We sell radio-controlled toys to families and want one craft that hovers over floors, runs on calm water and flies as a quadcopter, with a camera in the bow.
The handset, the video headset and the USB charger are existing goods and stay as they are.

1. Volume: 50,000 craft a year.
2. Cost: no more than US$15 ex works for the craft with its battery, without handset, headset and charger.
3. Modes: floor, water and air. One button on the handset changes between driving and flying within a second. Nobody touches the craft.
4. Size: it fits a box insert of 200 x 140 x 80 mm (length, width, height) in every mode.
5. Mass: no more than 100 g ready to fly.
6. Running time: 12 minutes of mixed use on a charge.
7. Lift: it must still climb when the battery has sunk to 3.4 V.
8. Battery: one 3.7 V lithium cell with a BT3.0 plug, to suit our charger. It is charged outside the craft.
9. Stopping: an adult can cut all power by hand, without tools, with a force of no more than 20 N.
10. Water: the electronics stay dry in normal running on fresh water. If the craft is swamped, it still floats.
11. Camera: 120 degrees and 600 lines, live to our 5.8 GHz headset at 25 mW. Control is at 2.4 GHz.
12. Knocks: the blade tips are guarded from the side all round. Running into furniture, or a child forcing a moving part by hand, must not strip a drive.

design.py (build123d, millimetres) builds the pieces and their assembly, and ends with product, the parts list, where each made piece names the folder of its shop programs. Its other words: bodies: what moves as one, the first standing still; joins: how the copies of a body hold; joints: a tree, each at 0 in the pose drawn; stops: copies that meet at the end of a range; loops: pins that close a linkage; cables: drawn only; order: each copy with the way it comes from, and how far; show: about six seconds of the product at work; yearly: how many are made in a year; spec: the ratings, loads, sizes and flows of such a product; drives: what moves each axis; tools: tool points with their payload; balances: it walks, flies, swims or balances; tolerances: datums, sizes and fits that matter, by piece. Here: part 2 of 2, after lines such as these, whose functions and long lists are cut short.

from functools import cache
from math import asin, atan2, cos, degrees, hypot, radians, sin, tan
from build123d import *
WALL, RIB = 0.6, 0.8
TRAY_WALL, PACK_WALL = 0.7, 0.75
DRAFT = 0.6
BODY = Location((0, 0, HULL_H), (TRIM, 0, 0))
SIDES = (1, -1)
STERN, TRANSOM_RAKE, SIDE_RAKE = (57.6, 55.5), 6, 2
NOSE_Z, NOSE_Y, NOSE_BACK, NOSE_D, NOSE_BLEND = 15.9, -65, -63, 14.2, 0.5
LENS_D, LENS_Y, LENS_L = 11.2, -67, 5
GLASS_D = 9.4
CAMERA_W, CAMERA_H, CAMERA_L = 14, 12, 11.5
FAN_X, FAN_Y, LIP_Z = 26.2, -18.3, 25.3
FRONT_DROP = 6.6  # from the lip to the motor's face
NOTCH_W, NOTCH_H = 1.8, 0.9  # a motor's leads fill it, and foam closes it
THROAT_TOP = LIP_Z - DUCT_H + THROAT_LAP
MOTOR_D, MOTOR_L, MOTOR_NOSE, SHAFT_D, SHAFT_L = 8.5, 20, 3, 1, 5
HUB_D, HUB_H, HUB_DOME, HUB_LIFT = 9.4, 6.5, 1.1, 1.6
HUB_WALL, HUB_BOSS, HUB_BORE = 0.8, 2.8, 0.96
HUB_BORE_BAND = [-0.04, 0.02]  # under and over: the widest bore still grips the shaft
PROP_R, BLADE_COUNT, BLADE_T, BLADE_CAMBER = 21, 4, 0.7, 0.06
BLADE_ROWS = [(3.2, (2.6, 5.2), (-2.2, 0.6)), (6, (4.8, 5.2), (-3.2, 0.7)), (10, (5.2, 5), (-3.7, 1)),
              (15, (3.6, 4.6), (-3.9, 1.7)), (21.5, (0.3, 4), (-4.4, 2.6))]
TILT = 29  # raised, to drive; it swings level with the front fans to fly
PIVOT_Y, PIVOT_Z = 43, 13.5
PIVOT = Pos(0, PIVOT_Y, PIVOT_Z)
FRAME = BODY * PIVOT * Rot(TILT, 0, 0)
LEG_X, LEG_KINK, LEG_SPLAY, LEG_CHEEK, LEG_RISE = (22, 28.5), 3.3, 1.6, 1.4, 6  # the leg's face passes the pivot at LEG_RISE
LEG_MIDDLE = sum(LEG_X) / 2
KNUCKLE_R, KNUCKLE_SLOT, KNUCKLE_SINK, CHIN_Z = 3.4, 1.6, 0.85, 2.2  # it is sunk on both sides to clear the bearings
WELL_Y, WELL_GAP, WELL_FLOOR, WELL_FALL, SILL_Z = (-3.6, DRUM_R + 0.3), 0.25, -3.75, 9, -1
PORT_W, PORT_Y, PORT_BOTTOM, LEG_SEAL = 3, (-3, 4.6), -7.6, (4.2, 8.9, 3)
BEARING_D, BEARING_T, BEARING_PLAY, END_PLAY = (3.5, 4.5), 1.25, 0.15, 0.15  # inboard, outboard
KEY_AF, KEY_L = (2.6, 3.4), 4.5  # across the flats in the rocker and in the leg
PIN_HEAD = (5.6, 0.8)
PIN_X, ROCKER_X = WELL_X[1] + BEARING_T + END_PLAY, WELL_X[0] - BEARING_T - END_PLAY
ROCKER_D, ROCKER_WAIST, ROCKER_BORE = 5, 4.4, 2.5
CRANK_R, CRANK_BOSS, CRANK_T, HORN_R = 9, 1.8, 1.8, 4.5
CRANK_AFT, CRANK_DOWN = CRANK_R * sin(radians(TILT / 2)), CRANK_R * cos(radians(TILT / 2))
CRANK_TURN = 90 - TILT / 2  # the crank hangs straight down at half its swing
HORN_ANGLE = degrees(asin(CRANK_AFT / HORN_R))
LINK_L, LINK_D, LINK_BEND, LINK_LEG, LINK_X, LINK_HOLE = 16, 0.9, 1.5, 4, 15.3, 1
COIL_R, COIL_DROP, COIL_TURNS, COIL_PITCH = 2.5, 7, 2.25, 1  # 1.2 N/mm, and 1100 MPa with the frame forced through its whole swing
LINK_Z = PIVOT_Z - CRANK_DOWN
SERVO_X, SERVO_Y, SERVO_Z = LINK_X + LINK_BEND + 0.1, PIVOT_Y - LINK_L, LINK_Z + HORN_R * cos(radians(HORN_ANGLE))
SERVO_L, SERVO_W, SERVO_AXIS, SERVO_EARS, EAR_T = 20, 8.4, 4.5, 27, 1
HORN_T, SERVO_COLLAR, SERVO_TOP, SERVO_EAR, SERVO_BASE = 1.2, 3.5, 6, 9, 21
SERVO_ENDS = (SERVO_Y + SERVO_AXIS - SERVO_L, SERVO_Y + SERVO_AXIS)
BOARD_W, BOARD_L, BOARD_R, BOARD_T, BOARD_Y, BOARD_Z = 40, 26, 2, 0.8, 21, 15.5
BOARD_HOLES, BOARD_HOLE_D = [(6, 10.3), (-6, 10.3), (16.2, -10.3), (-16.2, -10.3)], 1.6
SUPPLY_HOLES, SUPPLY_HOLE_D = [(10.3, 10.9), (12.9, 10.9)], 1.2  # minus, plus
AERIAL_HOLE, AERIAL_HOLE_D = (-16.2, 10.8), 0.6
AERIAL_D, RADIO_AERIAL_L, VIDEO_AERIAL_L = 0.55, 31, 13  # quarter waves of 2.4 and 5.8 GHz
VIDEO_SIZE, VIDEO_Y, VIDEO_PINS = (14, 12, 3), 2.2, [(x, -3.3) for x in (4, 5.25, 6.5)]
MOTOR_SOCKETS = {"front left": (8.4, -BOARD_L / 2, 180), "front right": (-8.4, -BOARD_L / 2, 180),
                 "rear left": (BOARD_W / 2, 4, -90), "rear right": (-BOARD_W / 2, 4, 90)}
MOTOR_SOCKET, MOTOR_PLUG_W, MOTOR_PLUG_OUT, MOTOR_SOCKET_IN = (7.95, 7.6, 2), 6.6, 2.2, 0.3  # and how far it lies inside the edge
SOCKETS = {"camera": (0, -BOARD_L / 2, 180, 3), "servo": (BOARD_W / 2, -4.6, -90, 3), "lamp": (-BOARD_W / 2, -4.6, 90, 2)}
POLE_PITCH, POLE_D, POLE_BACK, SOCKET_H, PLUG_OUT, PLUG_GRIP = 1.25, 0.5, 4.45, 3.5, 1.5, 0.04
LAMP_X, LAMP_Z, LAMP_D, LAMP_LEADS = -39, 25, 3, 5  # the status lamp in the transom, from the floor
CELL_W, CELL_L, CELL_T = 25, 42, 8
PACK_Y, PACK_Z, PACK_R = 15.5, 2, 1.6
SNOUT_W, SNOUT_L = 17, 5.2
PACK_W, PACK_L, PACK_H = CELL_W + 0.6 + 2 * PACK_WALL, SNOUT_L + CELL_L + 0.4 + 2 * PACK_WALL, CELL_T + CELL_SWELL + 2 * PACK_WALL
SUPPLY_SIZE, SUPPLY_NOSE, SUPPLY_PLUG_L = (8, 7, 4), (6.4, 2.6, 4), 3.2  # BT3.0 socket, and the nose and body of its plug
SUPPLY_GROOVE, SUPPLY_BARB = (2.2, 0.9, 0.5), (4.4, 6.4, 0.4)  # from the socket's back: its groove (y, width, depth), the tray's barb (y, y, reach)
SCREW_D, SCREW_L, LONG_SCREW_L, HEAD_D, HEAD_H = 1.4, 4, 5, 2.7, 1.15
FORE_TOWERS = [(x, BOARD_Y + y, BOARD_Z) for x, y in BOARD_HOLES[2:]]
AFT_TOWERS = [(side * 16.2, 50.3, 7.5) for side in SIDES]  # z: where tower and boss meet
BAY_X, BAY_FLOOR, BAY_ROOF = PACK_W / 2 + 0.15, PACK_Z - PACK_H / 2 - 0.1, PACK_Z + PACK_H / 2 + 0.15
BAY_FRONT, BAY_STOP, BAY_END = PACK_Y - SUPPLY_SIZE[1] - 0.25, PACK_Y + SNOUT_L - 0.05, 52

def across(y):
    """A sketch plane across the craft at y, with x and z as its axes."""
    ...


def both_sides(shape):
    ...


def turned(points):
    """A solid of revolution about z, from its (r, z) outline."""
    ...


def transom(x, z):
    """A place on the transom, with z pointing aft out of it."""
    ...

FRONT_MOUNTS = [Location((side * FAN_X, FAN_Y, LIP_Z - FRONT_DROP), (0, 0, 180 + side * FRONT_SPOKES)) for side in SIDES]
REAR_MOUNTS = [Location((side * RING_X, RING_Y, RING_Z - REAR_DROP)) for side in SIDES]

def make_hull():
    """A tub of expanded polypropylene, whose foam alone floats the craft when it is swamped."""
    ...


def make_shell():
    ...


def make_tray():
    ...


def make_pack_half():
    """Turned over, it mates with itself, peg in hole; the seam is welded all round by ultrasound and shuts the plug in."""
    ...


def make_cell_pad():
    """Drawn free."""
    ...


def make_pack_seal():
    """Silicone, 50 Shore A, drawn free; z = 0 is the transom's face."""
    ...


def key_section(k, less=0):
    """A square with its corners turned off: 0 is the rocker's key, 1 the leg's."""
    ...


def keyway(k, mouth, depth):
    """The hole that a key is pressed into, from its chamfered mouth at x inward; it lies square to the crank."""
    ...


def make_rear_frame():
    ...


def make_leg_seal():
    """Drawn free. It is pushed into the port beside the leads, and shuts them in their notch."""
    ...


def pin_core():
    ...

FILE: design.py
def make_pivot_pin():
    """Along x, with its head outboard: a journal and a key for the leg, then a journal and a key for the rocker"""
    leg_in, leg_out = LEG_X[0] + KNUCKLE_SINK, LEG_X[1] - KNUCKLE_SINK
    (head_d, head_h), tip = PIN_HEAD, ROCKER_X - KEY_L + 0.3
    with BuildPart() as pin:
        with BuildSketch(Plane.YZ.offset(PIN_X)):
            Circle(head_d / 2)
        extrude(amount=head_h)
        for k, (start, shoulder, end) in ((1, (PIN_X, leg_out, leg_in)), (0, (leg_in, ROCKER_X, tip))):
            with BuildSketch(Plane.YZ.offset(start)):
                Circle((BEARING_D[k] - BEARING_PLAY) / 2)
            extrude(amount=shoulder - start)
            extrude(Plane.YZ.offset(shoulder) * key_section(k), amount=end + 0.4 - shoulder)
            extrude(Plane.YZ.offset(end + 0.4) * key_section(k), amount=-0.4, taper=30)
        add(pin_core(), mode=Mode.SUBTRACT)
    return pin.part


def rocker_bore():
    with BuildPart() as bore:
        add(keyway(0, ROCKER_X, KEY_L))
        with BuildSketch(Plane.YZ.offset(ROCKER_X - KEY_L + 0.1)):
            Circle(ROCKER_BORE / 2)
        extrude(amount=KEY_L + 0.3 - ROCKER_X, taper=DRAFT)
    return bore.part


def crank_eye():
    """The link's hole, with a lead-in on its inner side."""
    r = LINK_HOLE / 2
    return Location((SERVO_X, -CRANK_R, 0), (0, 90, 0)) * turned([(0, -0.1), (r + 0.4, -0.1), (r, 0.3), (r, CRANK_T + 0.1), (0, CRANK_T + 0.1)])


def make_rocker():
    """A tube along x that ties the two legs together, with the crank toward -y"""
    hub = ROCKER_X - KEY_L - 0.7
    half = [(ROCKER_WAIST / 2, hub - 1), (ROCKER_D / 2, hub), (ROCKER_D / 2, ROCKER_X), (0, ROCKER_X)]
    with BuildPart() as rocker:
        add(Rot(0, 90, 0) * turned([*half, *[(r, -x) for r, x in half[::-1]]]))
        with BuildSketch(Plane.YZ.offset(SERVO_X)):
            with Locations((-CRANK_R, 0)):
                Circle(CRANK_BOSS)
            Polygon((-CRANK_R, -CRANK_BOSS), (0, 0.3 - ROCKER_D / 2), (0, ROCKER_D / 2 - 0.3), (-CRANK_R, CRANK_BOSS), align=None)
        extrude(amount=CRANK_T)
        add([*both_sides(rocker_bore()), crank_eye()], mode=Mode.SUBTRACT)
    return rocker.part


def make_link():
    """A servo saver of spring wire: a U with a coil at each corner. Both hooks point the same way, and slide into horn and crank together"""
    rise, bottom = COIL_TURNS * COIL_PITCH, -COIL_DROP - COIL_R
    with BuildPart() as link:
        with BuildLine() as half:
            FilletPolyline((LINK_LEG, 0, 0), (0, 0, 0), (0, 0, -COIL_DROP), radius=LINK_BEND)
            add(Plane((0, COIL_R, -COIL_DROP), x_dir=(0, -1, 0), z_dir=(1, 0, 0)) * Edge.make_helix(COIL_PITCH, rise, COIL_R))
            Line((rise, COIL_R, bottom), (rise, LINK_L / 2, bottom))
        with BuildSketch(Plane.YZ.offset(LINK_LEG)):
            Circle(LINK_D / 2)
        sweep(path=half.wire())
        mirror(about=across(LINK_L / 2))
    return link.part


# ---------------------------------------------------------------- propellers

def blade_line(row, hand, lift):
    """Leading edge, crown and trailing edge of a blade's section: lift 1 is its back, -1 its face, 0 its middle."""
    (y0, z0), (y1, z1) = row[1:]
    half = lift * BLADE_T / 2 * hypot(1, (z0 - z1) / (y0 - y1))
    crown = (z0 + z1) / 2 + BLADE_CAMBER * (y0 - y1)
    return [(hand * y0, z0 + 0.8 * half), (hand * (y0 + y1) / 2, crown + half), (hand * y1, z1 + 0.8 * half)]


def propeller(hand):
    """Hand 1 turns anticlockwise seen from the intake, -1 clockwise."""
    with BuildPart() as blade:
        for row in BLADE_ROWS:
            back, face = blade_line(row, hand, 1), blade_line(row, hand, -1)
            with BuildSketch(Plane.YZ.offset(row[0])):
                with BuildLine():
                    ThreePointArc(*back)
                    Line(back[2], face[2])
                    ThreePointArc(*face[::-1])
                    Line(face[0], back[0])
                make_face()
        loft()
        Cylinder(PROP_R, 30, mode=Mode.INTERSECT)
    r, edge = HUB_D / 2, (HUB_D / 2 - 0.15, HUB_H)
    with BuildPart() as prop:
        with BuildSketch(Plane.XZ) as section:
            with BuildLine():
                Polyline((0, HUB_H + HUB_DOME), (0, 0), (r, 0), edge)
                TangentArc((0, HUB_H + HUB_DOME), edge, tangent=(1, 0))
            make_face()
            fillet(section.vertices().sort_by_distance((*edge, 0))[0], 1)
        revolve(axis=Axis.Z)
        with PolarLocations(0, BLADE_COUNT):
            add(blade.part)
        # the hub is cored out round a boss, whose bore grips the motor's 1 mm shaft down to its end
        add(turned([(HUB_BOSS / 2, 0), (r - HUB_WALL, 0), (r - HUB_WALL - 0.15, HUB_H - 0.6), (HUB_BOSS / 2 + 0.1, HUB_H)]), mode=Mode.SUBTRACT)
        depth = SHAFT_L - HUB_LIFT
        add(turned([(0, 0), (HUB_BORE / 2 + 0.3, 0), (HUB_BORE / 2, 0.3), (HUB_BORE / 2, depth), (0, depth)]), mode=Mode.SUBTRACT)
    return prop.part


def make_propeller_ccw():
    return propeller(1)


def make_propeller_cw():
    return propeller(-1)


# ---------------------------------------------------------------- control board

def socket_place(name):
    """On the board's underside, with the mouth at the origin and facing +y."""
    x, y, turn = {**MOTOR_SOCKETS, **SOCKETS}[name][:3]
    return Location((x, y, 0), (0, 0, turn))


def poles(count):
    return [((k - (count - 1) / 2) * POLE_PITCH, -POLE_BACK) for k in range(count)]


def make_control_board():
    with BuildPart() as board:
        with BuildSketch():
            RectangleRounded(BOARD_W, BOARD_L, BOARD_R)
            with Locations(*BOARD_HOLES):
                Circle(BOARD_HOLE_D / 2, mode=Mode.SUBTRACT)
            with Locations(*SUPPLY_HOLES):
                Circle(SUPPLY_HOLE_D / 2, mode=Mode.SUBTRACT)
            with Locations(AERIAL_HOLE):
                Circle(AERIAL_HOLE_D / 2, mode=Mode.SUBTRACT)
            with Locations(*[socket_place(name) * Pos(*at) for name in SOCKETS for at in poles(SOCKETS[name][3])], *VIDEO_PINS):
                Circle(POLE_D / 2, mode=Mode.SUBTRACT)
        extrude(amount=BOARD_T)
    return board.part


# ---------------------------------------------------------------- bought parts

def make_motor_can():
    with BuildPart() as can:
        Cylinder(MOTOR_D / 2, MOTOR_L, align=(Align.CENTER, Align.CENTER, Align.MAX))
        fillet(can.edges().group_by(Axis.Z)[-1], 0.4)
        with Locations((0, 0, 0.2)):
            Cylinder(MOTOR_NOSE / 2, 0.6)
        with Locations((0, 0, -MOTOR_L)):
            Cylinder(MOTOR_D / 2 - 0.5, 0.8, mode=Mode.SUBTRACT)  # the brush cap lies inside the rim
        with Locations((0, 0, 0.5)):
            Hole(SHAFT_D / 2 + 0.03, MOTOR_L - 1.5)
    return can.part


def make_motor_shaft():
    with BuildPart() as shaft:
        with Locations((0, 0, SHAFT_L)):
            Cylinder(SHAFT_D / 2, SHAFT_L + MOTOR_L - 3, align=(Align.CENTER, Align.CENTER, Align.MAX))
        chamfer(shaft.edges().group_by(Axis.Z)[-1], 0.1)
    return shaft.part


def make_servo_case():
    """z runs along the output's axis, from the horn's face into the case."""
    up = (Align.CENTER, Align.CENTER, Align.MIN)
    middle = SERVO_AXIS - SERVO_L / 2
    with BuildPart() as case:
        with Locations((0, middle, SERVO_TOP)):
            Box(SERVO_W, SERVO_L, SERVO_BASE - SERVO_TOP, align=up)
        fillet(case.edges().filter_by(Axis.Z), 0.5)
        with BuildSketch(Plane.XY.offset(SERVO_EAR)):
            with Locations((0, middle)):
                Rectangle(SERVO_W, SERVO_EARS)
                with GridLocations(0, SERVO_EARS - 3, 1, 2):
                    Circle(0.8, mode=Mode.SUBTRACT)
        extrude(amount=EAR_T)
        with Locations((0, 0, SERVO_COLLAR)):
            Cylinder(SERVO_W / 2 - 0.2, SERVO_TOP - SERVO_COLLAR, align=up)
            with Locations((0, -4.6)):
                Cylinder(2.2, SERVO_TOP - SERVO_COLLAR, align=up)
            Cylinder(2, 3, align=up, mode=Mode.SUBTRACT)
    return case.part


def make_servo_horn():
    """The output spline with its horn, whose arm points along +x."""
    with BuildPart() as horn:
        hub, spline = SERVO_COLLAR - 0.2, SERVO_COLLAR + 2.9
        add(turned([(0, -0.7), (1.2, -0.7), (1.5, 0), (2.7, 0), (2.7, hub), (1.95, hub), (1.95, spline), (0, spline)]))
        with BuildSketch():
            Polygon((0, -2.4), (HORN_R, -1.5), (HORN_R, 1.5), (0, 2.4), align=None)
            with Locations((HORN_R, 0)):
                Circle(1.5)
                Circle(LINK_HOLE / 2, mode=Mode.SUBTRACT)
        extrude(amount=HORN_T)
    return horn.part


def make_camera():
    """z = 0 is the front of the lens hood; behind it lie the holder and the sensor board."""
    down, r, glass = (Align.CENTER, Align.CENTER, Align.MAX), LENS_D / 2, GLASS_D / 2
    with BuildPart() as camera:
        add(turned([(0, -9), (4, -9), (4, -LENS_L), (r, -LENS_L), (r, -0.4), (r - 0.4, 0), (glass + 0.2, 0), (glass, -0.3), (glass, -1.5), (0, -1.5)]))
        for z, size in ((-8.5, (10, 10, 2)), (1 - CAMERA_L, (CAMERA_W, CAMERA_H, 1))):
            with Locations((0, 0, z)):
                Box(*size, align=down)
    return camera.part


def make_transmitter():
    """The camera's video transmitter under its shield, with three pins and its aerial; z = 0 is the control board's underside."""
    _, length, height = VIDEO_SIZE
    with BuildPart() as transmitter:
        with Locations((0, VIDEO_Y)):
            Box(*VIDEO_SIZE, align=(Align.CENTER, Align.CENTER, Align.MAX))
        with Locations(*VIDEO_PINS):
            Cylinder(POLE_D / 2 - 0.05, BOARD_T + 0.6, align=(Align.CENTER, Align.CENTER, Align.MIN))
        with BuildSketch(Plane((0, VIDEO_Y + length / 2 - 0.5, 0.8 - height), z_dir=(-0.35, 1, -0.35))):
            Circle(AERIAL_D / 2)
        extrude(amount=VIDEO_AERIAL_L)
    return transmitter.part


def make_lamp():
    """z = 0 is the front of its flange; its leads are cropped."""
    with BuildPart() as lamp:
        Cylinder(LAMP_D / 2, 4.2, align=(Align.CENTER, Align.CENTER, Align.MIN))
        fillet(lamp.edges().group_by(Axis.Z)[-1], 1.45)
        Cylinder(1.9, 1, align=(Align.CENTER, Align.CENTER, Align.MAX))
        with GridLocations(2.54, 0, 2, 1):
            Box(0.5, 0.5, LAMP_LEADS, align=(Align.CENTER, Align.CENTER, Align.MAX))
    return lamp.part


def make_aerial():
    """It rises from its hole in the board and runs out under the deck."""
    rise = BOARD_T + 2.2
    with BuildPart() as aerial:
        with BuildLine(Plane.XZ) as path:
            FilletPolyline((0, -0.3), (0, rise), (rise - RADIO_AERIAL_L, rise), radius=1.8)
        with BuildSketch(Plane.XY.offset(-0.3)):
            Circle(AERIAL_D / 2)
        sweep(path=path.wire())
    return aerial.part


def make_camera_lens():
    with BuildPart() as lens:
        with BuildSketch(Plane.XZ):
            with BuildLine():
                Polyline((0, 0.3), (0, -1.5), (GLASS_D / 2, -1.5), (GLASS_D / 2, -0.5))
                TangentArc((0, 0.3), (GLASS_D / 2, -0.5), tangent=(1, 0))
            make_face()
        revolve(axis=Axis.Z)
    return lens.part


def make_cell():
    with BuildPart() as cell:
        Box(CELL_W, CELL_L, CELL_T, align=(Align.CENTER, Align.CENTER, Align.MIN))
        fillet(cell.edges().filter_by(Axis.Y), 1.6)
        chamfer(cell.faces().filter_by(Axis.Y).edges(), 0.6)
    return cell.part


def keyed_nose(width, height, y0, y1, play=0):
    """The nose of a plug with its key rib; with play, the mouth of its socket."""
    with BuildPart() as nose:
        with BuildSketch(across(y0)):
            Rectangle(width + play, height + play)
            with Locations((0, -height / 2)):
                Rectangle(1 + play, 0.6 + play)
        extrude(amount=y0 - y1)
    return nose.part


def board_socket(count):
    width = (count - 1) * POLE_PITCH + 3
    with BuildPart() as socket:
        Box(width, POLE_BACK + 0.5, SOCKET_H, align=(Align.CENTER, Align.MAX, Align.MAX))
        with Locations(*poles(count)):
            Cylinder(POLE_D / 2 - 0.05, BOARD_T + 0.6, align=(Align.CENTER, Align.CENTER, Align.MIN))
        with Locations((0, 0, -SOCKET_H / 2)):
            add(keyed_nose(width - 1, 2.2, -2.5, 0, -PLUG_GRIP), mode=Mode.SUBTRACT)
    return socket.part


def board_plug(count):
    width = (count - 1) * POLE_PITCH + 3
    with BuildPart() as plug:
        with Locations((0, 0, -SOCKET_H / 2)):
            Box(width, PLUG_OUT, 3, align=(Align.CENTER, Align.MIN, Align.CENTER))
            add(keyed_nose(width - 1, 2.2, -2.5, 0))
    return plug.part


def make_socket():
    return board_socket(3)


def make_plug():
    return board_plug(3)


def make_lamp_socket():
    return board_socket(2)


def make_lamp_plug():
    return board_plug(2)


def make_motor_socket():
    with BuildPart() as socket:
        with Locations((0, -MOTOR_SOCKET_IN)):
            Box(*MOTOR_SOCKET, align=(Align.CENTER, Align.MAX, Align.MAX))
        with Locations((0, 0, -MOTOR_SOCKET[2] / 2 + 0.1)):
            add(keyed_nose(MOTOR_PLUG_W - 1, 1.1, -4, 0, -PLUG_GRIP), mode=Mode.SUBTRACT)
    return socket.part


def make_motor_plug():
    with BuildPart() as plug:
        with Locations((0, -MOTOR_SOCKET_IN, -MOTOR_SOCKET[2] / 2)):
            Box(MOTOR_PLUG_W, MOTOR_PLUG_OUT + MOTOR_SOCKET_IN, MOTOR_SOCKET[2] - 0.2, align=(Align.CENTER, Align.MIN, Align.CENTER))
        with Locations((0, 0, -MOTOR_SOCKET[2] / 2 + 0.1)):
            add(keyed_nose(MOTOR_PLUG_W - 1, 1.1, -4, 0))
    return plug.part


def make_supply_socket():
    """y = 0 is the tip of the pack's snout."""
    width, height, length = SUPPLY_NOSE
    with BuildPart() as socket:
        with Locations((0, -0.25)):
            Box(*SUPPLY_SIZE, align=(Align.CENTER, Align.MAX, Align.CENTER))
        add(keyed_nose(width, height, -length - 0.3, 0, -PLUG_GRIP), mode=Mode.SUBTRACT)
        y, groove_w, depth = SUPPLY_GROOVE
        with Locations(*[(side * SUPPLY_SIZE[0] / 2, BAY_FRONT + y - PACK_Y) for side in SIDES]):
            Box(2 * depth, groove_w, SUPPLY_SIZE[2], mode=Mode.SUBTRACT)
    return socket.part


def make_cell_plug():
    width, height, length = SUPPLY_NOSE
    with BuildPart() as plug:
        with Locations((0, PACK_WALL + 0.02)):
            Box(SUPPLY_SIZE[0], SUPPLY_PLUG_L, SUPPLY_SIZE[2], align=(Align.CENTER, Align.MIN, Align.CENTER))
        Box(width, 2, height)
        add(keyed_nose(width, height, -length, -0.1))
    return plug.part


def tapping_screw(length):
    with BuildPart() as screw:
        add(turned([(0, -length), (0.15, -length), (SCREW_D / 2, 0.8 * SCREW_D - length), (SCREW_D / 2, 0), (HEAD_D / 2, 0),
                    (HEAD_D / 2, 0.55 * HEAD_H), (0.35 * HEAD_D, HEAD_H), (0, HEAD_H)]))
        with Locations((0, 0, HEAD_H)):
            for turn in (0, 90):
                Box(0.55 * HEAD_D, 0.12 * HEAD_D, HEAD_H, rotation=(0, 0, turn), mode=Mode.SUBTRACT)
    return screw.part


def make_screw():
    return tapping_screw(SCREW_L)


def make_long_screw():
    return tapping_screw(LONG_SCREW_L)


# ---------------------------------------------------------------- places

MOTORS = [BODY * place for place in FRONT_MOUNTS] + [FRAME * place for place in REAR_MOUNTS]
FAN_NAMES = list(MOTOR_SOCKETS)
PROPS = [BODY * Pos(*place.position) * Pos(0, 0, HUB_LIFT) for place in FRONT_MOUNTS] + [place * Pos(0, 0, HUB_LIFT) for place in MOTORS[2:]]
BOARD = BODY * Pos(0, BOARD_Y, BOARD_Z)
ROCKER = FRAME * Rot(CRANK_TURN, 0, 0)
SERVO = BODY * Location((SERVO_X, SERVO_Y, SERVO_Z), (0, 90, 0))
LINK = BODY * Pos(LINK_X, SERVO_Y + CRANK_AFT, LINK_Z)
CAMERA = BODY * Location((0, LENS_Y, NOSE_Z), (90, 0, 0))
LAMP = transom(LAMP_X, LAMP_Z) * Pos(0, 0, -WALL)
PACK = BODY * Pos(0, PACK_Y, PACK_Z)
CELL = PACK * Pos(0, (SNOUT_L + PACK_L) / 2, PACK_WALL - PACK_H / 2)
PACK_SEAL = transom(0, (BODY * Pos(0, STERN[1], PACK_Z)).position.Z)
FAN_SOCKETS = [BOARD * socket_place(name) for name in FAN_NAMES]
CAMERA_SOCKET, SERVO_SOCKET, LAMP_SOCKET = [BOARD * socket_place(name) for name in SOCKETS]
OVER = Rot(180, 0, 0)


def spot(place, x=0, y=0, z=0):
    return [round(v, 3) for v in (place * Pos(x, y, z)).position]


def way(place, x=0, y=0, z=0):
    return [round(v, 4) for v in (place * Pos(x, y, z)).position - place.position]


# ---------------------------------------------------------------- wiring

WIRE_D, MOTOR_WIRE_D, SUPPLY_WIRE_D = 0.7, 0.8, 1.5  # 30, 26 and 20 AWG in PTFE
PLUG_Z, MOTOR_PLUG_Z = BOARD_Z - SOCKET_H / 2, BOARD_Z - MOTOR_SOCKET[2] / 2

def loom(route, colours, sideways, d=WIRE_D):
    """Wires that lie side by side along a route of (body, corner), each corner rounded to over three diameters."""
    corners = [Vector(at) for _, at in route]
    runs = [(b - a).normalized() for a, b in zip(corners, corners[1:])]
    cables = []
    for k, colour in enumerate(colours):
        shift = Vector(sideways) * (k - (len(colours) - 1) / 2) * (d + 0.1)
        points = [(route[0][0], corners[0] + shift, runs[0])]
        for (body, _), corner, before, after in zip(route[1:], corners[1:], runs, runs[1:]):
            mitre = (before + after).normalized()
            corner = corner + shift - before * (shift.dot(mitre) / before.dot(mitre))
            shift -= mitre * (2 * shift.dot(mitre))
            reach = 3.15 * d * tan(radians(before.get_angle(after)) / 2)
            if body != "slack":
                points += [(body, corner - before * reach, before), (body, corner + after * reach, after)]
        points.append((route[-1][0], corners[-1] + shift, runs[-1]))
        passes = [[body, [round(v, 3) for v in at], [round(v, 4) for v in run]] for body, at, run in points]
        cables.append({"d": d, "finish": f"{colour} plastic", "through": passes})
    return cables


def on(body, place, *points):
    return [(body, spot(place, *at)) for at in points]


def motor_leads(k):
    """Out of the cup's window, up the can and along a spoke; then over the foam throat, or down the leg and through the floor of its well."""
    side, colours = SIDES[k % 2], (("red", "blue"), ("white", "black"))[k in (1, 2)]
    x, y, _ = MOTOR_SOCKETS[FAN_NAMES[k]]
    body, y = "body" if k < 2 else "rear frame", BOARD_Y + y
    route = on(body, MOTORS[k], (0, -1.4, 0.4 - MOTOR_L), (0, -1.4, -MOTOR_L - 2.3), (0, -6.6, -MOTOR_L - 2.3), (0, -6.6, -3.3))
    if k < 2:
        sill = THROAT_TOP + MOTOR_WIRE_D / 2 - LIP_Z + FRONT_DROP
        route += on(body, MOTORS[k], (0, -12, -2.8), (0, -20.5, sill), (0, -27.8, sill))
        route += on(body, BODY, (x, y - MOTOR_PLUG_OUT - 2, MOTOR_PLUG_Z), (x, y - MOTOR_PLUG_OUT, MOTOR_PLUG_Z))
    else:
        middle, beside, notch = side * LEG_MIDDLE, side * (PIN_X + 3), PIVOT_Y + PORT_Y[1] + NOTCH_H / 2
        route += on(body, MOTORS[k], (0, -12, -2.7))
        route += on(body, FRAME, (middle + side * LEG_SPLAY, 16.5, -0.5), (middle + side * LEG_SPLAY, 10.5, 1.3), (middle + side * 0.6, 7.5, 2))
        route += on("slack", FRAME, (middle, 5.2, -1))
        low = PIVOT_Z + PORT_BOTTOM - 3.2
        route += on("body", BODY, (middle, notch, PIVOT_Z + WELL_FLOOR + 0.5), (middle, notch, low), (beside, notch, low), (beside, notch, MOTOR_PLUG_Z),
                    (beside, y, MOTOR_PLUG_Z), (x + side * MOTOR_PLUG_OUT, y, MOTOR_PLUG_Z))
    return loom(route, colours, way(MOTORS[k], x=1 if k < 2 else -1), MOTOR_WIRE_D)


def body_leads():
    back, front, over = LENS_Y + CAMERA_L, BOARD_Y - BOARD_L / 2, THROAT_TOP + 0.6
    base, side, y = SERVO_X + SERVO_BASE, BOARD_W / 2 + PLUG_OUT, BOARD_Y + SOCKETS["servo"][1]
    cables = loom(on("body", BODY, (0, back, over), (0, -3, over), (0, 3.5, PLUG_Z), (0, front - PLUG_OUT, PLUG_Z)), ("black", "red", "yellow"), (1, 0, 0))
    route = on("body", BODY, (side, y, PLUG_Z), (base + 3, y, PLUG_Z), (base + 3, y, SERVO_Z), (base, y, SERVO_Z))
    cables += loom(route, ("orange", "red", "brown"), way(BODY, y=1))
    for pole, colour in zip(SIDES, ("red", "black")):
        route = on("body", LAMP, (pole * 1.27, 0, -LAMP_LEADS), (pole * 1.27, 0, -LAMP_LEADS - 3))
        pin = y + pole * POLE_PITCH / 2
        route += on("body", BODY, (LAMP_X + pole, SERVO_ENDS[1], PLUG_Z), (LAMP_X + pole, pin, PLUG_Z), (-side, pin, PLUG_Z))
        cables += loom(route, [colour], (1, 0, 0))
    for (x, y), pole, colour in zip(SUPPLY_HOLES, (-1.3, 1.3), ("black", "red")):
        turn, high = BAY_FRONT - 5.3, BAY_ROOF + 2.5
        route = on("body", BODY, (pole, BAY_FRONT, PACK_Z), (pole, turn, PACK_Z), (pole + 7, turn, high), (pole + 7, 14, high), (x, 22, high),
                   (x, BOARD_Y + y, high), (x, BOARD_Y + y, BOARD_Z))
        cables += loom(route, [colour], (1, 0, 0), SUPPLY_WIRE_D)
        cables += loom(on("body", PACK, (pole, PACK_WALL + SUPPLY_PLUG_L, 0), (pole, SNOUT_L + PACK_WALL + 0.2, 0)), [colour], (1, 0, 0), SUPPLY_WIRE_D)
    return cables


if __name__ == "__main__":
    can, shaft, cw, ccw = make_motor_can(), make_motor_shaft(), make_propeller_cw(), make_propeller_ccw()
    socket, plug, motor_socket, motor_plug = make_socket(), make_plug(), make_motor_socket(), make_motor_plug()
    pin, leg_seal, pack_half, screw, long_screw = make_pivot_pin(), make_leg_seal(), make_pack_half(), make_screw(), make_long_screw()
    assembly = Compound(children=[
        BODY * make_shell(),  # Shell-1
        Location() * make_hull(),  # Hull-1
        BODY * make_tray(),  # Tray-1
        FRAME * make_rear_frame(),  # Rear frame-1
        *[place * can for place in MOTORS],  # Motor can
        *[place * shaft for place in MOTORS],  # Motor shaft
        *[PROPS[k] * cw for k in (0, 3)],  # Propeller CW
        *[PROPS[k] * ccw for k in (1, 2)],  # Propeller CCW
        *[ROCKER * Rot(0, 0, turn) * pin for turn in (0, 180)],  # Pivot pin
        ROCKER * make_rocker(),  # Rocker-1
        *[BODY * PIVOT * Pos(side * LEG_MIDDLE, sum(PORT_Y) / 2, PORT_BOTTOM) * leg_seal for side in SIDES],  # Leg seal
        SERVO * make_servo_case(),  # Servo case-1
        SERVO * Rot(0, 0, HORN_ANGLE) * make_servo_horn(),  # Servo horn-1
        LINK * make_link(),  # Link-1
        CAMERA * make_camera(),  # Camera-1
        CAMERA * make_camera_lens(),  # Camera lens-1
        LAMP * make_lamp(),  # Lamp-1
        BOARD * make_control_board(),  # Control board-1
        BOARD * make_transmitter(),  # Transmitter-1
        BOARD * Location((*AERIAL_HOLE, 0), 6) * make_aerial(),  # Aerial-1
        *[place * motor_socket for place in FAN_SOCKETS],  # Motor socket
        *[place * motor_plug for place in FAN_SOCKETS],  # Motor plug
        *[place * socket for place in (CAMERA_SOCKET, SERVO_SOCKET)],  # Socket
        *[place * plug for place in (CAMERA_SOCKET, SERVO_SOCKET)],  # Plug
        LAMP_SOCKET * make_lamp_socket(),  # Lamp socket-1
        LAMP_SOCKET * make_lamp_plug(),  # Lamp plug-1
        PACK * make_supply_socket(),  # Supply socket-1
        PACK * make_cell_plug(),  # Cell plug-1
        *[PACK * Rot(0, turn, 0) * pack_half for turn in (180, 0)],  # Pack half
        CELL * make_cell(),  # Cell-1
        CELL * Pos(0, 0, CELL_T) * make_cell_pad(),  # Cell pad-1
        PACK_SEAL * make_pack_seal(),  # Pack seal-1
        *[BOARD * Pos(x, y) * OVER * screw for x, y in BOARD_HOLES[:2]],  # Screw
        *[BODY * Pos(x, y, z - TRAY_WALL) * OVER * screw for x, y, z in AFT_TOWERS],  # Screw
        *[BODY * Pos(x, y, z - TRAY_WALL) * OVER * long_screw for x, y, z in FORE_TOWERS],  # Long screw
    ])

UP, DOWN, AFT, FRAME_UP = way(BODY, z=1), way(BODY, z=-1), way(BODY, y=1), way(FRAME, z=1)
FAN_PROPS = ["Propeller CW-1", "Propeller CCW-1", "Propeller CCW-2", "Propeller CW-2"]
UNDER_BOARD = [*[f"Motor socket-{k}" for k in range(1, 5)], "Socket-1", "Socket-2", "Lamp socket-1", "Transmitter-1"]
MOTOR = "brushed coreless motor 8.5 x 20, shaft 1, 3.7 V, 53000 rpm without load, 0.57 ohm, brush cap potted"
MICRO_SERVO = "micro servo 3.7 g with horn, 180 deg, plastic gears 250:1, potentiometer, 3.7 V, 0.04 N m"
FPV_CAMERA = "FPV camera 600 TVL, 120 deg, 2.9 to 5.5 V, 0.3 W"
BLACK, BLUE = "#262628 plastic", "#1c48b4 plastic"


def fans(front, rear):
    return {f"{name} fan": 360 * turns for name, turns in zip(FAN_NAMES, (-front, front, rear, -rear))}


def plug_in(name, place):
    return {"put": [name], "path": [way(place, y=4.2), way(BODY, z=-25)]}


product = {
    "name": "3-in-1 hovercraft quadcopter with FPV camera",
    "yearly": 50000,
    "pieces": {
        "Shell": {"folder": "shell", "material": "ABS", "finish": BLACK},
        "Hull": {"folder": "hull", "material": "foam", "finish": "black foam"},  # expanded polypropylene, moulded at FOAM_DENSITY
        "Tray": {"folder": "tray", "material": "PP", "finish": BLACK},
        "Rear frame": {"folder": "rear_frame", "material": "PP", "finish": BLACK},
        "Propeller CW": {"folder": "propeller_cw", "material": "PP", "finish": BLUE},
        "Propeller CCW": {"folder": "propeller_ccw", "material": "PP", "finish": BLUE},
        "Pivot pin": {"folder": "pivot_pin", "material": "acetal (POM)", "finish": BLACK},
        "Rocker": {"folder": "rocker", "material": "acetal (POM)", "finish": BLACK},
        "Link": {"folder": "link", "material": "stainless spring steel 301", "finish": "stainless steel"},
        "Leg seal": {"folder": "leg_seal", "material": "foam", "finish": "black foam"},
        "Pack half": {"folder": "pack_half", "material": "PP", "finish": BLACK},
        "Cell pad": {"folder": "cell_pad", "material": "foam", "finish": "black foam"},
        "Pack seal": {"folder": "pack_seal", "material": "silicone", "finish": "black rubber"},
        "Control board": {"folder": "control_board", "material": "FR4", "finish": "green plastic"},  # lacquered after test, all but its contacts
        "Motor can": {"bought": MOTOR, "material": "steel, nickel plated", "finish": "nickel", "grams": 4.85},
        "Motor shaft": {"bought": MOTOR, "material": "stainless steel", "finish": "steel", "grams": 0.15},
        "Servo case": {"bought": MICRO_SERVO, "material": "ABS", "finish": "dark blue plastic", "grams": 3.4},
        "Servo horn": {"bought": MICRO_SERVO, "material": "acetal (POM)", "finish": "white plastic", "grams": 0.3},
        "Camera": {"bought": FPV_CAMERA, "material": "PC", "finish": "black plastic", "grams": 1.6},
        "Camera lens": {"bought": FPV_CAMERA, "material": "glass", "finish": "#141c2c plastic", "grams": 0.1},
        "Transmitter": {"bought": "5.8 GHz 25 mW video transmitter module with thermal pad, 2.9 to 5.5 V, 0.7 W",
                        "material": "FR4", "finish": "nickel", "grams": 1.3},
        "Lamp": {"bought": "LED 3 mm, red, 1.9 V, 6 mA", "material": "PC", "finish": "red plastic", "grams": 0.1},
        "Cell": {"bought": "lithium polymer pouch cell 802540, 3.7 V, 650 mAh, 40 C, with 15 A protection board and thermistor",
                 "material": "foil pouch, lithium polymer", "finish": "silver foil", "grams": 15.8},
        "Cell plug": {"bought": "BT3.0 battery plug, 2 poles, 15 A, 30 A in bursts", "material": "PA6", "finish": "white plastic", "grams": 0.3},
        "Supply socket": {"bought": "BT3.0 lead socket, 2 poles, 15 A, 30 A in bursts", "material": "PA6", "finish": "white plastic", "grams": 0.35},
        "Motor socket": {"bought": "Molex Pico-Lock 2.0 205338 socket, 2 poles, 6.5 A", "material": "PA6", "finish": "black plastic", "grams": 0.13},
        "Motor plug": {"bought": "Molex Pico-Lock 2.0 205341 plug, 2 poles, 6.5 A", "material": "PA6", "finish": "black plastic", "grams": 0.07},
        "Socket": {"bought": "Molex PicoBlade 53048 socket, 3 poles", "material": "PA6", "finish": "white plastic", "grams": 0.12},
        "Plug": {"bought": "Molex PicoBlade 51021 plug, 3 poles", "material": "PA6", "finish": "white plastic", "grams": 0.07},
        "Lamp socket": {"bought": "Molex PicoBlade 53048 socket, 2 poles", "material": "PA6", "finish": "white plastic", "grams": 0.09},
        "Lamp plug": {"bought": "Molex PicoBlade 51021 plug, 2 poles", "material": "PA6", "finish": "white plastic", "grams": 0.05},
        "Aerial": {"bought": "tinned copper wire 30 AWG, insulated, 31 long", "material": "copper", "finish": "grey plastic", "grams": 0.03},
        "Screw": {"bought": "TAPPING 1.4x4", "material": "stainless steel 304", "finish": "stainless steel"},
        "Long screw": {"bought": "TAPPING 1.4x5", "material": "stainless steel 304", "finish": "stainless steel"},
    },
    "bodies": {
        "body": ["Shell-1"],
        "rear frame": ["Rear frame-1", "Motor can-3", "Motor can-4", "Pivot pin-1", "Pivot pin-2", "Rocker-1"],
        "horn": ["Servo horn-1"],
        "link": ["Link-1"],
        **{f"{name} rotor": [f"Motor shaft-{k + 1}", FAN_PROPS[k]] for k, name in enumerate(FAN_NAMES)},
    },
    "joins": [
        *[[f"Motor can-{k + 1}", "Shell-1" if k < 2 else "Rear frame-1", "snap"] for k in range(4)],
        *[[FAN_PROPS[k], f"Motor shaft-{k + 1}", "press"] for k in range(4)],
        *[[f"Pivot pin-{k}", other, "press"] for k in (1, 2) for other in ("Rear frame-1", "Rocker-1")],
        *[[f"Leg seal-{k}", "Shell-1", "press"] for k in (1, 2)],
        *[[name, "Control board-1", "solder"] for name in (*UNDER_BOARD, "Aerial-1")],
        # plugs are held by their sprung contacts and their locks
        *[[f"Motor plug-{k}", f"Motor socket-{k}", "press"] for k in range(1, 5)],
        *[[f"Plug-{k}", f"Socket-{k}", "press"] for k in (1, 2)],
        ["Lamp plug-1", "Lamp socket-1", "press"], ["Cell plug-1", "Supply socket-1", "press"],
        ["Supply socket-1", "Tray-1", "snap"], ["Servo case-1", "Shell-1", "glue"],
        ["Camera-1", "Shell-1", "glue"], ["Lamp-1", "Shell-1", "glue"],  # a bead of silicone round each seals its hole
        ["Hull-1", "Shell-1", "glue"],  # contact adhesive for foam, after the test
        ["Pack seal-1", "Shell-1", "snap"], ["Pack half-1", "Pack half-2", "weld"], *[[f"Pack half-{k}", "Tray-1", "snap"] for k in (1, 2)],
        ["Cell pad-1", "Cell-1", "glue"],  # it is self-adhesive
    ],
    "joints": [
        {"name": "tilt", "type": "hinge", "on": "body", "moves": "rear frame", "at": spot(FRAME), "axis": [-1, 0, 0], "range": [0, TILT]},
        {"name": "horn", "type": "hinge", "on": "body", "moves": "horn", "at": spot(SERVO), "axis": [-1, 0, 0]},
        {"name": "link", "type": "hinge", "on": "horn", "moves": "link", "at": spot(LINK, x=2), "axis": [-1, 0, 0]},
        *[{"name": f"{name} fan", "type": "hinge", "on": "body" if k < 2 else "rear frame", "moves": f"{name} rotor",
           "at": spot(MOTORS[k]), "axis": way(MOTORS[k], z=1)} for k, name in enumerate(FAN_NAMES)],
    ],
    "loops": [{"between": ["link", "rear frame"], "at": spot(LINK, 2.5, LINK_L), "axis": [1, 0, 0]}],
    "stops": [{"joint": "tilt", "at": at, "between": ["Rear frame-1", "Shell-1"]} for at in (0, TILT)],
    "drives": [
        {"joint": "tilt", "by": ["Servo case-1", "Servo horn-1"], "rated": 0.024, "peak": 0.047, "speed": 120},
        *[{"joint": f"{name} fan", "by": [f"Motor can-{k + 1}", f"Motor shaft-{k + 1}"], "rated": 0.0016, "peak": 0.004, "speed": 30000 * 6}
          for k, name in enumerate(FAN_NAMES)],
    ],
    "tools": [{"on": "Camera-1", "at": spot(CAMERA), "payload_kg": 0}],
    "balances": True,
    "tolerances": {name: {"features": [{"at": [HUB_BORE / 2, 0, (SHAFT_L - HUB_LIFT) / 2], "size": HUB_BORE_BAND}]}
                   for name in ("Propeller CW", "Propeller CCW")},
    # Cell rail, 3.7 V, 650 mAh, 26 A at most: 3.3 A on average, 7 A in a hover, 12.4 A with everything at full power. It comes by the BT3.0 plug
    #   and two 20 AWG leads to J1 and the 15 A fuse F1; drawing the pack back by its grip is the hard stop.
    # 2.8 V rail, 40 mA, from the regulator U4: processor U1, inertial sensor U2 and 2.4 GHz receiver U3 with its wire aerial.
    # Four motors, 2.9 A each at full power and 6.5 A stalled: 60 A low-side MOSFETs Q1 to Q4 with flyback diodes, 6.5 A sockets J2 to J5, one pair
    #   of leads each. U1 reads each motor's current at a shunt, R10 to R13. The firmware, which isn't part of this design, ramps the fans up, and
    #   must cut one that draws over 4 A for 0.1 s, and all of them when the radio link is lost.
    # Camera, 0.08 A: socket J6, whose first pole takes its video to the transmitter, 0.19 A, on J9. Servo, 0.5 A stalled: socket J7, with its
    #   pulse from U1. Lamp, 6 mA from U1 through R14: the socket D5; it shows power, binding and a low cell.
    # Leads from pole 1 on. Motors: red (clockwise) or white (anticlockwise) on plus, then blue or black on the MOSFET. Camera: yellow video,
    #   red plus, black minus. Servo: brown minus, red plus, orange pulse. Lamp: black cathode, red anode.
    "cables": [*[cable for k in range(4) for cable in motor_leads(k)], *body_leads()],
    "order": [
        {"put": ["Shell-1"]},
        *[{"put": [f"Motor can-{k}", f"Motor shaft-{k}"], "from": UP, "travel": 30} for k in (1, 2)],
        {"group": "rear fans", "steps": [
            {"put": ["Rear frame-1"]},
            *[{"put": [f"Motor can-{k}", f"Motor shaft-{k}"], "from": FRAME_UP, "travel": 30} for k in (3, 4)]]},
        {"put": ["@rear fans"], "from": UP, "travel": 30},
        {"put": ["Rocker-1"], "from": DOWN, "travel": 25},
        *[{"put": [f"Pivot pin-{k + 1}"], "path": [[side * (PIN_X - ROCKER_X + KEY_L), 0, 0], way(BODY, z=-25)]} for k, side in enumerate(SIDES)],
        {"put": ["Leg seal-1", "Leg seal-2"], "from": DOWN, "travel": 15},
        {"put": ["Camera-1", "Camera lens-1"], "path": [way(BODY, y=8), way(BODY, z=-30)]},
        {"put": ["Lamp-1"], "path": [way(LAMP, z=-5), way(BODY, z=-20)]},
        {"put": ["Pack seal-1"], "from": way(PACK_SEAL, z=1), "travel": 10},
        {"group": "board", "steps": [
            {"put": ["Control board-1"]},
            {"put": ["Aerial-1"], "from": UP, "travel": 5},
            {"put": UNDER_BOARD, "from": DOWN, "travel": 6}]},
        {"put": ["@board"], "from": DOWN, "travel": 30},
        {"put": ["Screw-1", "Screw-2"], "from": DOWN, "travel": 25},
        *[plug_in(f"Motor plug-{k + 1}", place) for k, place in enumerate(FAN_SOCKETS)],
        plug_in("Plug-1", CAMERA_SOCKET), plug_in("Plug-2", SERVO_SOCKET), plug_in("Lamp plug-1", LAMP_SOCKET),
        {"put": ["Servo case-1", "Servo horn-1"], "from": DOWN, "travel": 25},
        {"put": ["Link-1"], "path": [[-4, 0, 0], way(BODY, z=-15)]},
        # the socket's leads are soldered to the board before that is fitted
        {"group": "tray", "steps": [{"put": ["Tray-1"]}, {"put": ["Supply socket-1"], "from": UP, "travel": 8}]},
        {"put": ["@tray"], "from": DOWN, "travel": 30},
        {"put": ["Screw-3", "Screw-4", "Long screw-1", "Long screw-2"], "from": DOWN, "travel": 28},
        {"put": ["Hull-1"], "from": DOWN, "travel": 30},
        {"put": FAN_PROPS[:2], "from": UP, "travel": 15},
        {"put": FAN_PROPS[2:], "from": FRAME_UP, "travel": 15},
        {"group": "pack", "steps": [
            {"put": ["Pack half-1"]},
            *[{"put": [name], "from": UP, "travel": 10} for name in ("Cell-1", "Cell plug-1", "Cell pad-1", "Pack half-2")]]},
        {"put": ["@pack"], "from": AFT, "travel": 60},
    ],
    "show": [
        {"move": fans(3, 0), "seconds": 1, "steady": True},  # the cushion fills
        {"move": fans(7, 5), "seconds": 1.5, "steady": True},  # it drives
        {"move": {**fans(10, 8), "tilt": TILT}, "seconds": 1, "steady": True},  # the rear fans swing level
        {"move": fans(15, 13), "seconds": 1.5, "steady": True},  # it flies
        {"move": {**fans(17, 15), "tilt": 0}, "seconds": 1, "steady": True},
    ],
    "spec": {"size": [170, 125, None], "grams": 80, "volts": 3.7, "watts": 12, "run_hours": 0.2},
}
